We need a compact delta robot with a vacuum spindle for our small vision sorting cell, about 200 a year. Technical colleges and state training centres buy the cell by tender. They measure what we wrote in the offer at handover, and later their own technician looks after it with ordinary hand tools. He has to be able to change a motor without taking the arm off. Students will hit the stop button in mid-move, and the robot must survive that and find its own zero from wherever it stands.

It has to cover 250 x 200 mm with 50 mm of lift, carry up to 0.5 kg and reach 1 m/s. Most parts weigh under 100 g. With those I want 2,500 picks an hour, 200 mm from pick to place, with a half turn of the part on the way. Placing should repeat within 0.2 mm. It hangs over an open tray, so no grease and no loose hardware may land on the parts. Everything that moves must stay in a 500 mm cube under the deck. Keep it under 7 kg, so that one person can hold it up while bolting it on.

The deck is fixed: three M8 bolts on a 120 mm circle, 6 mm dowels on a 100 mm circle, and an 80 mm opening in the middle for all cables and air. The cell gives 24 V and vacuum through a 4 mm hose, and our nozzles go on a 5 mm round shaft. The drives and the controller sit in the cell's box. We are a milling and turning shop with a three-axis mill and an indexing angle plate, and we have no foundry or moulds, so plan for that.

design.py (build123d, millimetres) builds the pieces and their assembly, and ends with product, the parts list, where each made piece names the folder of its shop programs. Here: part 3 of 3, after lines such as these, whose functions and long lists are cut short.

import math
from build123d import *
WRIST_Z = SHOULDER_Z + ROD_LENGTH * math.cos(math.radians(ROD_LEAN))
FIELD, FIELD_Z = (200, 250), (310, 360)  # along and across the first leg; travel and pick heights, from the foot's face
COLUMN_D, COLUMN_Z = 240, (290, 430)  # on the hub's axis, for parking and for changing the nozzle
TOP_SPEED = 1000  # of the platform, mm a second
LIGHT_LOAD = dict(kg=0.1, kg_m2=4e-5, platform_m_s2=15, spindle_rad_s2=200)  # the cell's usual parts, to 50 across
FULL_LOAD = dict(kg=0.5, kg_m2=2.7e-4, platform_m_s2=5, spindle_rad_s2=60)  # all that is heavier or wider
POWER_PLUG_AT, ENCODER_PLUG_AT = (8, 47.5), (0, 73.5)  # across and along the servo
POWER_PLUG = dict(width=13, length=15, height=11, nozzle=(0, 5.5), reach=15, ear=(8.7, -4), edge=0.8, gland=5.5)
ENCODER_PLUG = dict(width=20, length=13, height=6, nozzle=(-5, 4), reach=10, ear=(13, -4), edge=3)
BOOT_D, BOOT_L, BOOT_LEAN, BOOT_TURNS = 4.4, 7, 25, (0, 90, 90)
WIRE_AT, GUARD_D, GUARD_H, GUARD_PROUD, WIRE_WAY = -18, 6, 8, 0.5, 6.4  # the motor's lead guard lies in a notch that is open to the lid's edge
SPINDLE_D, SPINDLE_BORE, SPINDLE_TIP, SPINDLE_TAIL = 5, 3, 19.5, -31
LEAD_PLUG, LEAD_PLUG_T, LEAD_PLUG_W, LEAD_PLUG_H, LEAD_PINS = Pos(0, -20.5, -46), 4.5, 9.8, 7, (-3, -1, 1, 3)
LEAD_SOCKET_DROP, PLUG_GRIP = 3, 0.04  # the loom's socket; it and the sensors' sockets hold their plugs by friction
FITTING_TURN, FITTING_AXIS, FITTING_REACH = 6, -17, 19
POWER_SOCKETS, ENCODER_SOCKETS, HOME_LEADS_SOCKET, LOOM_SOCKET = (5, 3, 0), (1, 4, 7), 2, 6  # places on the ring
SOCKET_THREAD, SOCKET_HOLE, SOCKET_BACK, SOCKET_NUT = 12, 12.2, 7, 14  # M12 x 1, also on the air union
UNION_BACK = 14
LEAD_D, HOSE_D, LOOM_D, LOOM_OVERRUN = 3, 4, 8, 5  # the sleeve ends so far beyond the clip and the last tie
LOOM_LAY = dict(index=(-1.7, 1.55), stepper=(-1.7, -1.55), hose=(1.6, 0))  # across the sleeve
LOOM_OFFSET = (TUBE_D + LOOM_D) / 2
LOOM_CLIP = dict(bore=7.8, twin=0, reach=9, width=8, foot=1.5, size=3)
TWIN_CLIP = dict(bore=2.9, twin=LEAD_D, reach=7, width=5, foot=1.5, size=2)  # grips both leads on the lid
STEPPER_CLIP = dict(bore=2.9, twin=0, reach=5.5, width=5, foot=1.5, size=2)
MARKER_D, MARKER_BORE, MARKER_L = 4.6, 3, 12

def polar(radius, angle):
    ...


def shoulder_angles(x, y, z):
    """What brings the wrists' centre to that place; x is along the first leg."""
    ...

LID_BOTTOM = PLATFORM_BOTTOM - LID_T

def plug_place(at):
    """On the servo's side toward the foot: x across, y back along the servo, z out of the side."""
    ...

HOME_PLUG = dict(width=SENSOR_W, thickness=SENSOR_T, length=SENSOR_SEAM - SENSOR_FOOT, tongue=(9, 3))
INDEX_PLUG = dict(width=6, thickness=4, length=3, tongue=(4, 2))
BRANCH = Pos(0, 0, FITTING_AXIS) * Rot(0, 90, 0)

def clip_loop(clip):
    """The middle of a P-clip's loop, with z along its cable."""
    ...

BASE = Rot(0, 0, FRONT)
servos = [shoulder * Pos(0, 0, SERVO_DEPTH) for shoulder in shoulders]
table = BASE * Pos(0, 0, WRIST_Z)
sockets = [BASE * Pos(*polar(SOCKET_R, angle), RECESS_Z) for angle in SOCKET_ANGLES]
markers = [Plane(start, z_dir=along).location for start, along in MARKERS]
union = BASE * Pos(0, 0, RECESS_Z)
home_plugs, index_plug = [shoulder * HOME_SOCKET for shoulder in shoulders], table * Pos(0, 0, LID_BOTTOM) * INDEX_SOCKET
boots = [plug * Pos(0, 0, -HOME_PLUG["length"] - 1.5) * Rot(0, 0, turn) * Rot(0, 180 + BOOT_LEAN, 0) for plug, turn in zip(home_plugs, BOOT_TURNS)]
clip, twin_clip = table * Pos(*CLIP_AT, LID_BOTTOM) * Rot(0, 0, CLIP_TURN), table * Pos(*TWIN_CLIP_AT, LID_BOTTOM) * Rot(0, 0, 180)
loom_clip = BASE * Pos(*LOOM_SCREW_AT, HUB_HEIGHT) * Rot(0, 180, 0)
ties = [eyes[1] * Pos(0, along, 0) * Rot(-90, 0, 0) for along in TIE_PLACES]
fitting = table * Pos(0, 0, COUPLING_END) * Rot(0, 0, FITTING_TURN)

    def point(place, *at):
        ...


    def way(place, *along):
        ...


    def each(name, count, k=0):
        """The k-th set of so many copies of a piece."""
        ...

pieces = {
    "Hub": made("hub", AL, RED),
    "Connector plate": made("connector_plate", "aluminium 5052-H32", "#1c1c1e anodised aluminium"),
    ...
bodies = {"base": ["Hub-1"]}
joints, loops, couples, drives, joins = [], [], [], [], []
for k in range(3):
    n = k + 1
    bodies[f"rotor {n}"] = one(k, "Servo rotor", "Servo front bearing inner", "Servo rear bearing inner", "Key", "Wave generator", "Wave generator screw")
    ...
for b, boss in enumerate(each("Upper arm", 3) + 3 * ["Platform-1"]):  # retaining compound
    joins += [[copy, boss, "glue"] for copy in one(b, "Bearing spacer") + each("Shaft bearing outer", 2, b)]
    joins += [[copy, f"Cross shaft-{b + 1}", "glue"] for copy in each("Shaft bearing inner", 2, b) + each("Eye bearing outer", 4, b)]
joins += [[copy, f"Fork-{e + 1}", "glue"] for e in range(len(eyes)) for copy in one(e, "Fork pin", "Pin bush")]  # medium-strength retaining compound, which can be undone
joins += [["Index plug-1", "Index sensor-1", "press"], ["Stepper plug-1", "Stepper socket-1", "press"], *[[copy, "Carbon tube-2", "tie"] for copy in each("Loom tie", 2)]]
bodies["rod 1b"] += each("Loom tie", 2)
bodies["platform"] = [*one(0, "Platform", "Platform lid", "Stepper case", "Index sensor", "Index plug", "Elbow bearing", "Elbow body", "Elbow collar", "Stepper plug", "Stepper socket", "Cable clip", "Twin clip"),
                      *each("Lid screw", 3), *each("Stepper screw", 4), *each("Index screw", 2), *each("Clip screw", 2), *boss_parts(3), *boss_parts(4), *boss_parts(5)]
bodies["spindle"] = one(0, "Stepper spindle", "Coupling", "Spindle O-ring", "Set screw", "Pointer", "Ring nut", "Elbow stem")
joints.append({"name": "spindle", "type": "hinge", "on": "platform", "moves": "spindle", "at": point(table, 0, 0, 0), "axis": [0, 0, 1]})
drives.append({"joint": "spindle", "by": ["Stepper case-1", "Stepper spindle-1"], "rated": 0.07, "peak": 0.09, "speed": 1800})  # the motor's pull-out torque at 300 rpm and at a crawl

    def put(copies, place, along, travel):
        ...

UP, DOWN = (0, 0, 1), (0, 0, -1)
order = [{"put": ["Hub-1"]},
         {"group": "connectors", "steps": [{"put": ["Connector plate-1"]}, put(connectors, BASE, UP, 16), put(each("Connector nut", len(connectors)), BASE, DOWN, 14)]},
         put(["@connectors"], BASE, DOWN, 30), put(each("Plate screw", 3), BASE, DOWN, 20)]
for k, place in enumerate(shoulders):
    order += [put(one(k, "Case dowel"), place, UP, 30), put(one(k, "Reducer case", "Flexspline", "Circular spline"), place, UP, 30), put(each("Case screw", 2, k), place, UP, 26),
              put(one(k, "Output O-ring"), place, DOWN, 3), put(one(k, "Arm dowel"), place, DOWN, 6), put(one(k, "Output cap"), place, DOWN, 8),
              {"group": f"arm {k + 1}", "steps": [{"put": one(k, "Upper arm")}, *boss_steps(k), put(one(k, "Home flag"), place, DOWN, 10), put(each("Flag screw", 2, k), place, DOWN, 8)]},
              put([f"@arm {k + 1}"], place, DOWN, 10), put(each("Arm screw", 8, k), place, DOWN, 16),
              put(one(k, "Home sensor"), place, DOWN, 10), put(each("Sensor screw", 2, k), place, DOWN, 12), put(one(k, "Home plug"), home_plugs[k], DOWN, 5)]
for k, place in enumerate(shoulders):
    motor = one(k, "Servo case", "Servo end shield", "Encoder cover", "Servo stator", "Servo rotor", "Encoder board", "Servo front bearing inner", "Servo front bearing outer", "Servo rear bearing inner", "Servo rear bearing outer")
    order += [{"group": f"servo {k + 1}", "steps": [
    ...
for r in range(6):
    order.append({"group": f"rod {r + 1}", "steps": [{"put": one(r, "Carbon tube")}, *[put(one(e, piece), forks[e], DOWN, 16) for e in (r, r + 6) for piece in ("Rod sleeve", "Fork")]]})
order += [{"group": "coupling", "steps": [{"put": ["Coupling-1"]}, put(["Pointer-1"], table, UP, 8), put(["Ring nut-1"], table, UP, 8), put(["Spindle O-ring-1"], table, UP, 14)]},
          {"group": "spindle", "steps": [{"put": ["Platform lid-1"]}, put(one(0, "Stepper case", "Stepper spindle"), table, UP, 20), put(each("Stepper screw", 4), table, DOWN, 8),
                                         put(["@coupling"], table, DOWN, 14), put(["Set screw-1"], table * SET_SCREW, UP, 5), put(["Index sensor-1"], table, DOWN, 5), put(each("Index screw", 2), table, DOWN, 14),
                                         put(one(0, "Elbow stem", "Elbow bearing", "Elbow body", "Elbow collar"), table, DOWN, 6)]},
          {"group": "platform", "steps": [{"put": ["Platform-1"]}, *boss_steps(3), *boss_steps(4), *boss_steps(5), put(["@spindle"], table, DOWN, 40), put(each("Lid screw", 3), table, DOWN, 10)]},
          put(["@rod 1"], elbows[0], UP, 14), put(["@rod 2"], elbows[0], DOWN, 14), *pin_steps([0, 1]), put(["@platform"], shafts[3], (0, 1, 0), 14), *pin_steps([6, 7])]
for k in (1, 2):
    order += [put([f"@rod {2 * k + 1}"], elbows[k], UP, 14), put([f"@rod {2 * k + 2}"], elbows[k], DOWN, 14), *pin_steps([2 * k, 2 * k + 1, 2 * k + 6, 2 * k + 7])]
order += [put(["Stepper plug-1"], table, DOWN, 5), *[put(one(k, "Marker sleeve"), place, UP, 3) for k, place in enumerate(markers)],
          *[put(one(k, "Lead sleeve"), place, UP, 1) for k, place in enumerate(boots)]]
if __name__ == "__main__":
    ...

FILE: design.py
    # The loom is plugged in, clipped to lid and hub, and tied to its rod.
    order += [put(["Stepper socket-1"], table, DOWN, 6), put(["Index plug-1"], index_plug, DOWN, 4), put(["Cable clip-1"], table, DOWN, 5), put(["Twin clip-1"], table, DOWN, 12),
              put(each("Clip screw", 2), table, DOWN, 8), put(["Loom clip-1"], BASE, UP, 10), put(["Loom screw-1"], BASE, UP, 12), {"put": each("Loom tie", 2), "in_place": "tied"}]

    # Electrics. Supply, drives, controller and stop relay are in the cell's control box; all leads end at the connector plate in the foot.
    #   24 V power rail, 25 A, fused in the box and cut by the cell's stop button through its two-channel relay, 0.25 s after it has told the drives to brake along the path:
    #     servo drives 1 to 3, 6 A rated, limited to 9 A for the reducer's 18 N m -> Power connector -> 4 x 1 mm2 cable -> Power plug -> servo (no holding brake)
    #       whenever the rail drops or a drive trips, break contacts lay resistors across the windings (9 A at top speed): the arms stop as if they had run on
    #       for 25 ms, which is 5 mm at most off a path planned at 15 m/s2, and the platform then only creeps against these and the reducers' drag
    #     stepper driver, 1 A a phase -> Signal connector -> 4 x 0.14 mm2 flex cable in the loom -> Stepper socket and plug -> four wires -> stepper
    #   5 V from each servo drive, 0.2 A -> Encoder connector -> shielded 14-core cable -> Encoder plug -> encoder (A, B, Z, U, V, W)
    #   24 V logic rail, 0.1 A, stays live at a stop:
    #     Home connector -> three 3-core leads -> Home plugs -> Home sensors -> inputs X1 to X3
    #     Signal connector -> 3-core flex lead in the loom -> Index plug -> Index sensor -> input X4
    # Air: the cell's valve and ejector -> Air union -> 4 mm hose in the loom -> Elbow -> Coupling -> hollow spindle -> the cell's nozzle.
    power_ways = [[(-47, -57, 102), (-35, -45, 86), (-30, -22, 67), (-12, -8, 64), (19, -20, 66), (29, -34, 72), (38, -52, 67), (38, -61, 53), (29, -59, 36), (12, -35, 29),
                   (3, -17, 37), (-5, -3, 43), (-13, 11, 38)],
                  [(68, -7, 98), (61, -3, 81), (68, -8, 59), (83, -25, 44), (87, -42, 34), (79, -55, 28), (63, -62, 27), (46, -59, 30), (30, -49, 34), (15, -30, 38),
                   (13, -1, 43), (16, 12, 36)],
                  [(-28, 62, 97), (-22, 50, 81), (-5, 38, 68), (-1, 16, 59), (-6, -3, 58), (-3, -23, 43)]]
    encoder_ways = [[(-69, -45, 97), (-57, -38, 85), (-42, -19, 70), (-37, -14, 64), (-4, -8, 49), (13, -20, 48), (30, -38, 35), (47, -49, 37), (60, -49, 54), (57, -37, 71),
                     (40, -20, 72), (22, -15, 48)],
                    [(74, -38, 103), (63, -26, 100), (50, -14, 88), (44, -9, 68), (43, -15, 44), (51, -28, 29), (64, -40, 22), (76, -53, 17), (76, -73, 10), (59, -86, 7),
                     (40, -84, 12), (27, -73, 21), (19, -60, 31), (12, -42, 42), (10, -21, 55), (7, 6, 54), (2, 22, 37)],
                    [(-3, 84, 102), (-5, 67, 90), (1, 51, 72), (-1, 33, 57), (-8, 16, 52), (-14, 1, 47), (-17, -11, 38)]]
    home_ways = [[(43, -65, 70), (57, -58, 76), (64, -43, 71), (58, -26, 61), (45, -19, 55), (32, -15, 49), (25, -7, 37)],
                 [(24, 17, 37), (24, 9, 33)],
                 [(-22, 8, 36), (-9, 6, 35), (2, 4, 36), (11, 2, 35)]]
    # The loom's three strands run from the foot up the bore to the hub's clip, and from the last tie to the platform
    index_bore = [(-23, 3, 39), (-14, 3, 59), (-8, 3, 78), (1, -7, 131), (-2, 0, 178), (-1, 25, 182), (19, 45, 185)]
    stepper_bore = [(-24, -2, 34), (-15, -1, 58), (-5, 0, 82), (1, -3, 104), (5, 2, 174), (11, 23, 184), (24, 26, 184)]
    hose_bore = [(1, -1, 52), (-2, -4, 81), (-4, -8, 129), (1, 10, 180), (9, 29, 183), (26, 31, 182)]
    # Between clip and first tie the loom is 205 long and bows; the linkage asks for 184 at most. Past the last tie the leads have 125 for 111, the hose 120 for 109.
    # Hung from the deck, no slack reaches the spindle's tip anywhere in the field: even if limp, the bow stays 10 short of it, the hose 17 and the leads 5.
    loom_bow = [("base", (34, -12, 184), (0, -10, -1)), ("rod 1b", (29, -104, 134), (0, -10, 1)), ("rod 1b", (28, -131, 162), (0, 0, 1)), ("rod 1b", (28, -126, 178), (0, 7, 10))]
    index_span = [(31, -55, 256), (30, -28, 251), (14, -16, 266), (14, -18, 300)]
    stepper_span = [(26, -67, 258), (20, -23, 256), (12, -19, 264), (15, -22, 298)]
    hose_span = [(32, -40, 259), (19, -33, 243), (5, -37, 244), (-2, -38, 259)]
    index_tail = [(15, 13, 301)]
    stepper_lid = [(20, 13, 302), (11, 24, 302), (-3, 27, 305)]  # from the twin clip round the index sensor
    stepper_tail = [(-26, 10, 305), (-28, -7, 300), (-26, -21, 290), (-24, -26, 270), (-24, -16, 260), (-24, -4, 263)]  # from the cable clip to the socket

    def end(body, place, at, along):
        return [body, point(place, *at), way(place, *along)]

    def cable(diameter, start, between, finish, colour="#202021 rubber"):
        return {"d": diameter, "finish": colour, "through": [start, *between, finish]}

    def on(body, spots):
        return [[body, list(spot)] for spot in spots]

    def spanned(spots):
        return on("rod 1b", spots[:-1]) + on("platform", spots[-1:])

    def nozzle(k, at, plug):
        across, height = plug["nozzle"]
        return end("base", servos[k] * plug_place(at), (across, -plug["length"] / 2 - plug["reach"], height), (0, -1, 0))

    def socket(index, along=DOWN, at=(0, 0)):
        return end("base", sockets[index], (*at, SOCKET_BACK), along)

    def sleeved(place, length):
        return [end("base", place, (0, 0, z), UP) for z in (0, length)]

    def clipped(place, sizes, side=0):
        """Through a P-clip on the lid, on one side of its loop."""
        return [end("platform", place * clip_loop(sizes), (0, side * sizes["twin"] / 2, z * sizes["width"] / 2), UP) for z in (-1, 1)]

    def along_loom(body, spot, along):
        return body, Plane(spot, x_dir=(1, 0, 0), z_dir=along).location

    loop = loom_clip * clip_loop(LOOM_CLIP)
    loom = [*[along_loom("base", point(loop, 0, 0, z), way(loop, *DOWN)) for z in (LOOM_CLIP["width"] / 2 + LOOM_OVERRUN, -LOOM_CLIP["width"] / 2)],
            *[along_loom(*station) for station in loom_bow],
            *[along_loom("rod 1b", point(place, -LOOM_OFFSET, 0, z), way(place, *UP)) for place, z in zip(ties, (0, LOOM_OVERRUN))]]

    def in_loom(across=(0, 0)):
        return [end(body, place, (*across, 0), UP) for body, place in loom]

    cables = []
    for k in range(3):
        cables += [cable(6, nozzle(k, POWER_PLUG_AT, POWER_PLUG), on("base", power_ways[k]), socket(POWER_SOCKETS[k])),
                   cable(6, nozzle(k, ENCODER_PLUG_AT, ENCODER_PLUG), on("base", encoder_ways[k]), socket(ENCODER_SOCKETS[k])),
                   cable(2.8, end("base", home_plugs[k], (0, 0, -HOME_PLUG["length"]), DOWN), sleeved(boots[k], BOOT_L)[1:] + sleeved(markers[k], MARKER_L) + on("base", home_ways[k]),
                         socket(HOME_LEADS_SOCKET, at=polar(2, (30, 150, 270)[k])))]

    cables += [cable(LEAD_D, socket(LOOM_SOCKET, UP, (-2, 0)),
                     on("base", index_bore) + sleeved(markers[3], MARKER_L) + in_loom(LOOM_LAY["index"]) + spanned(index_span) + clipped(twin_clip, TWIN_CLIP, 1) + on("platform", index_tail),
                     end("platform", index_plug, (0, 0, -INDEX_PLUG["length"]), UP)),
               cable(LEAD_D, socket(LOOM_SOCKET, UP, (2, 0)),
                     on("base", stepper_bore) + in_loom(LOOM_LAY["stepper"]) + spanned(stepper_span) + clipped(twin_clip, TWIN_CLIP, -1) + on("platform", stepper_lid)
                     + clipped(clip, STEPPER_CLIP) + on("platform", stepper_tail),
                     end("platform", table * LEAD_PLUG, (0, LEAD_PINS[0], -LEAD_SOCKET_DROP - LEAD_PLUG_H / 2), UP)),
               cable(HOSE_D, end("base", union, (0, 0, UNION_BACK), UP), on("base", hose_bore) + in_loom(LOOM_LAY["hose"]) + on("platform", hose_span),
                     end("platform", fitting * BRANCH, (0, 0, FITTING_REACH), DOWN), "#e4e6e8 plastic"),
               {"d": LOOM_D, "finish": "#19191a rubber", "through": in_loom()}]  # the braided sleeve round the three
    for colour, (x, y), pin_at in zip(("black", "green", "blue", "red"), ((-0.6, -0.6), (0.6, -0.6), (-0.6, 0.6), (0.6, 0.6)), LEAD_PINS):
        cables.append(cable(1, end("platform", table, (x, WIRE_AT + y, LID_BOTTOM - GUARD_PROUD), DOWN), [["platform", point(table, x, WIRE_AT - 2.5 + y, LID_BOTTOM - 15)]],
                            end("platform", table * LEAD_PLUG, (0, pin_at, LEAD_PLUG_H / 2), DOWN), f"{colour} plastic"))

    def move(place, spin, seconds):
        return {"move": {**{f"shoulder {k + 1}": round(angle, 1) for k, angle in enumerate(shoulder_angles(*place))}, "spindle": spin}, "seconds": seconds}

    def visit(along, across, spin, seconds):
        """Over a place 10 inside a corner of the field, down to the pick height, and back."""
        x, y = along * (FIELD[0] / 2 - 10), across * (FIELD[1] / 2 - 10)
        return [move((x, y, FIELD_Z[0]), spin, seconds), *[move((x, y, z), spin, 0.4) for z in reversed(FIELD_Z)]]

    product = {
        "name": "Compact delta sorting robot",
        "yearly": 200,
        "part_of": "vision sorting cell",
        "stands": False,
        "mounted": ["Hub-1"],  # it works hanging by its foot from the cell's deck, and is drawn the other way up
        "pieces": pieces,
        "bodies": bodies,
        "joins": joins,
        "joints": joints,
        "loops": loops,
        "couples": couples,
        "drives": drives,
        "tools": [{"on": "Stepper spindle-1", "at": point(table, 0, 0, SPINDLE_TIP), "payload_kg": FULL_LOAD["kg"]}],
        "cables": cables,
        "order": order,
        "show": [*visit(1, -1, 0, 0.8), *visit(-1, 1, 180, 1), *visit(1, 1, -90, 0.9), move((0, 0, WRIST_Z), 0, 0.8)],
        "spec": {"grams": 6000,
                 "volts": 24, "watts": 320,
                 "limits": {"field": FIELD, "field_z": FIELD_Z, "column_d": COLUMN_D, "column_z": COLUMN_Z, "mm_s": TOP_SPEED, "ramps": [LIGHT_LOAD, FULL_LOAD]},
                 "flows": [{"of": "air", "bar": 0.8, "in": point(table, 0, 0, SPINDLE_TIP - 1), "out": point(fitting * BRANCH, 0, 0, FITTING_REACH - 1), "bore": 2}]},  # 0.8 bar below the room's pressure
    }
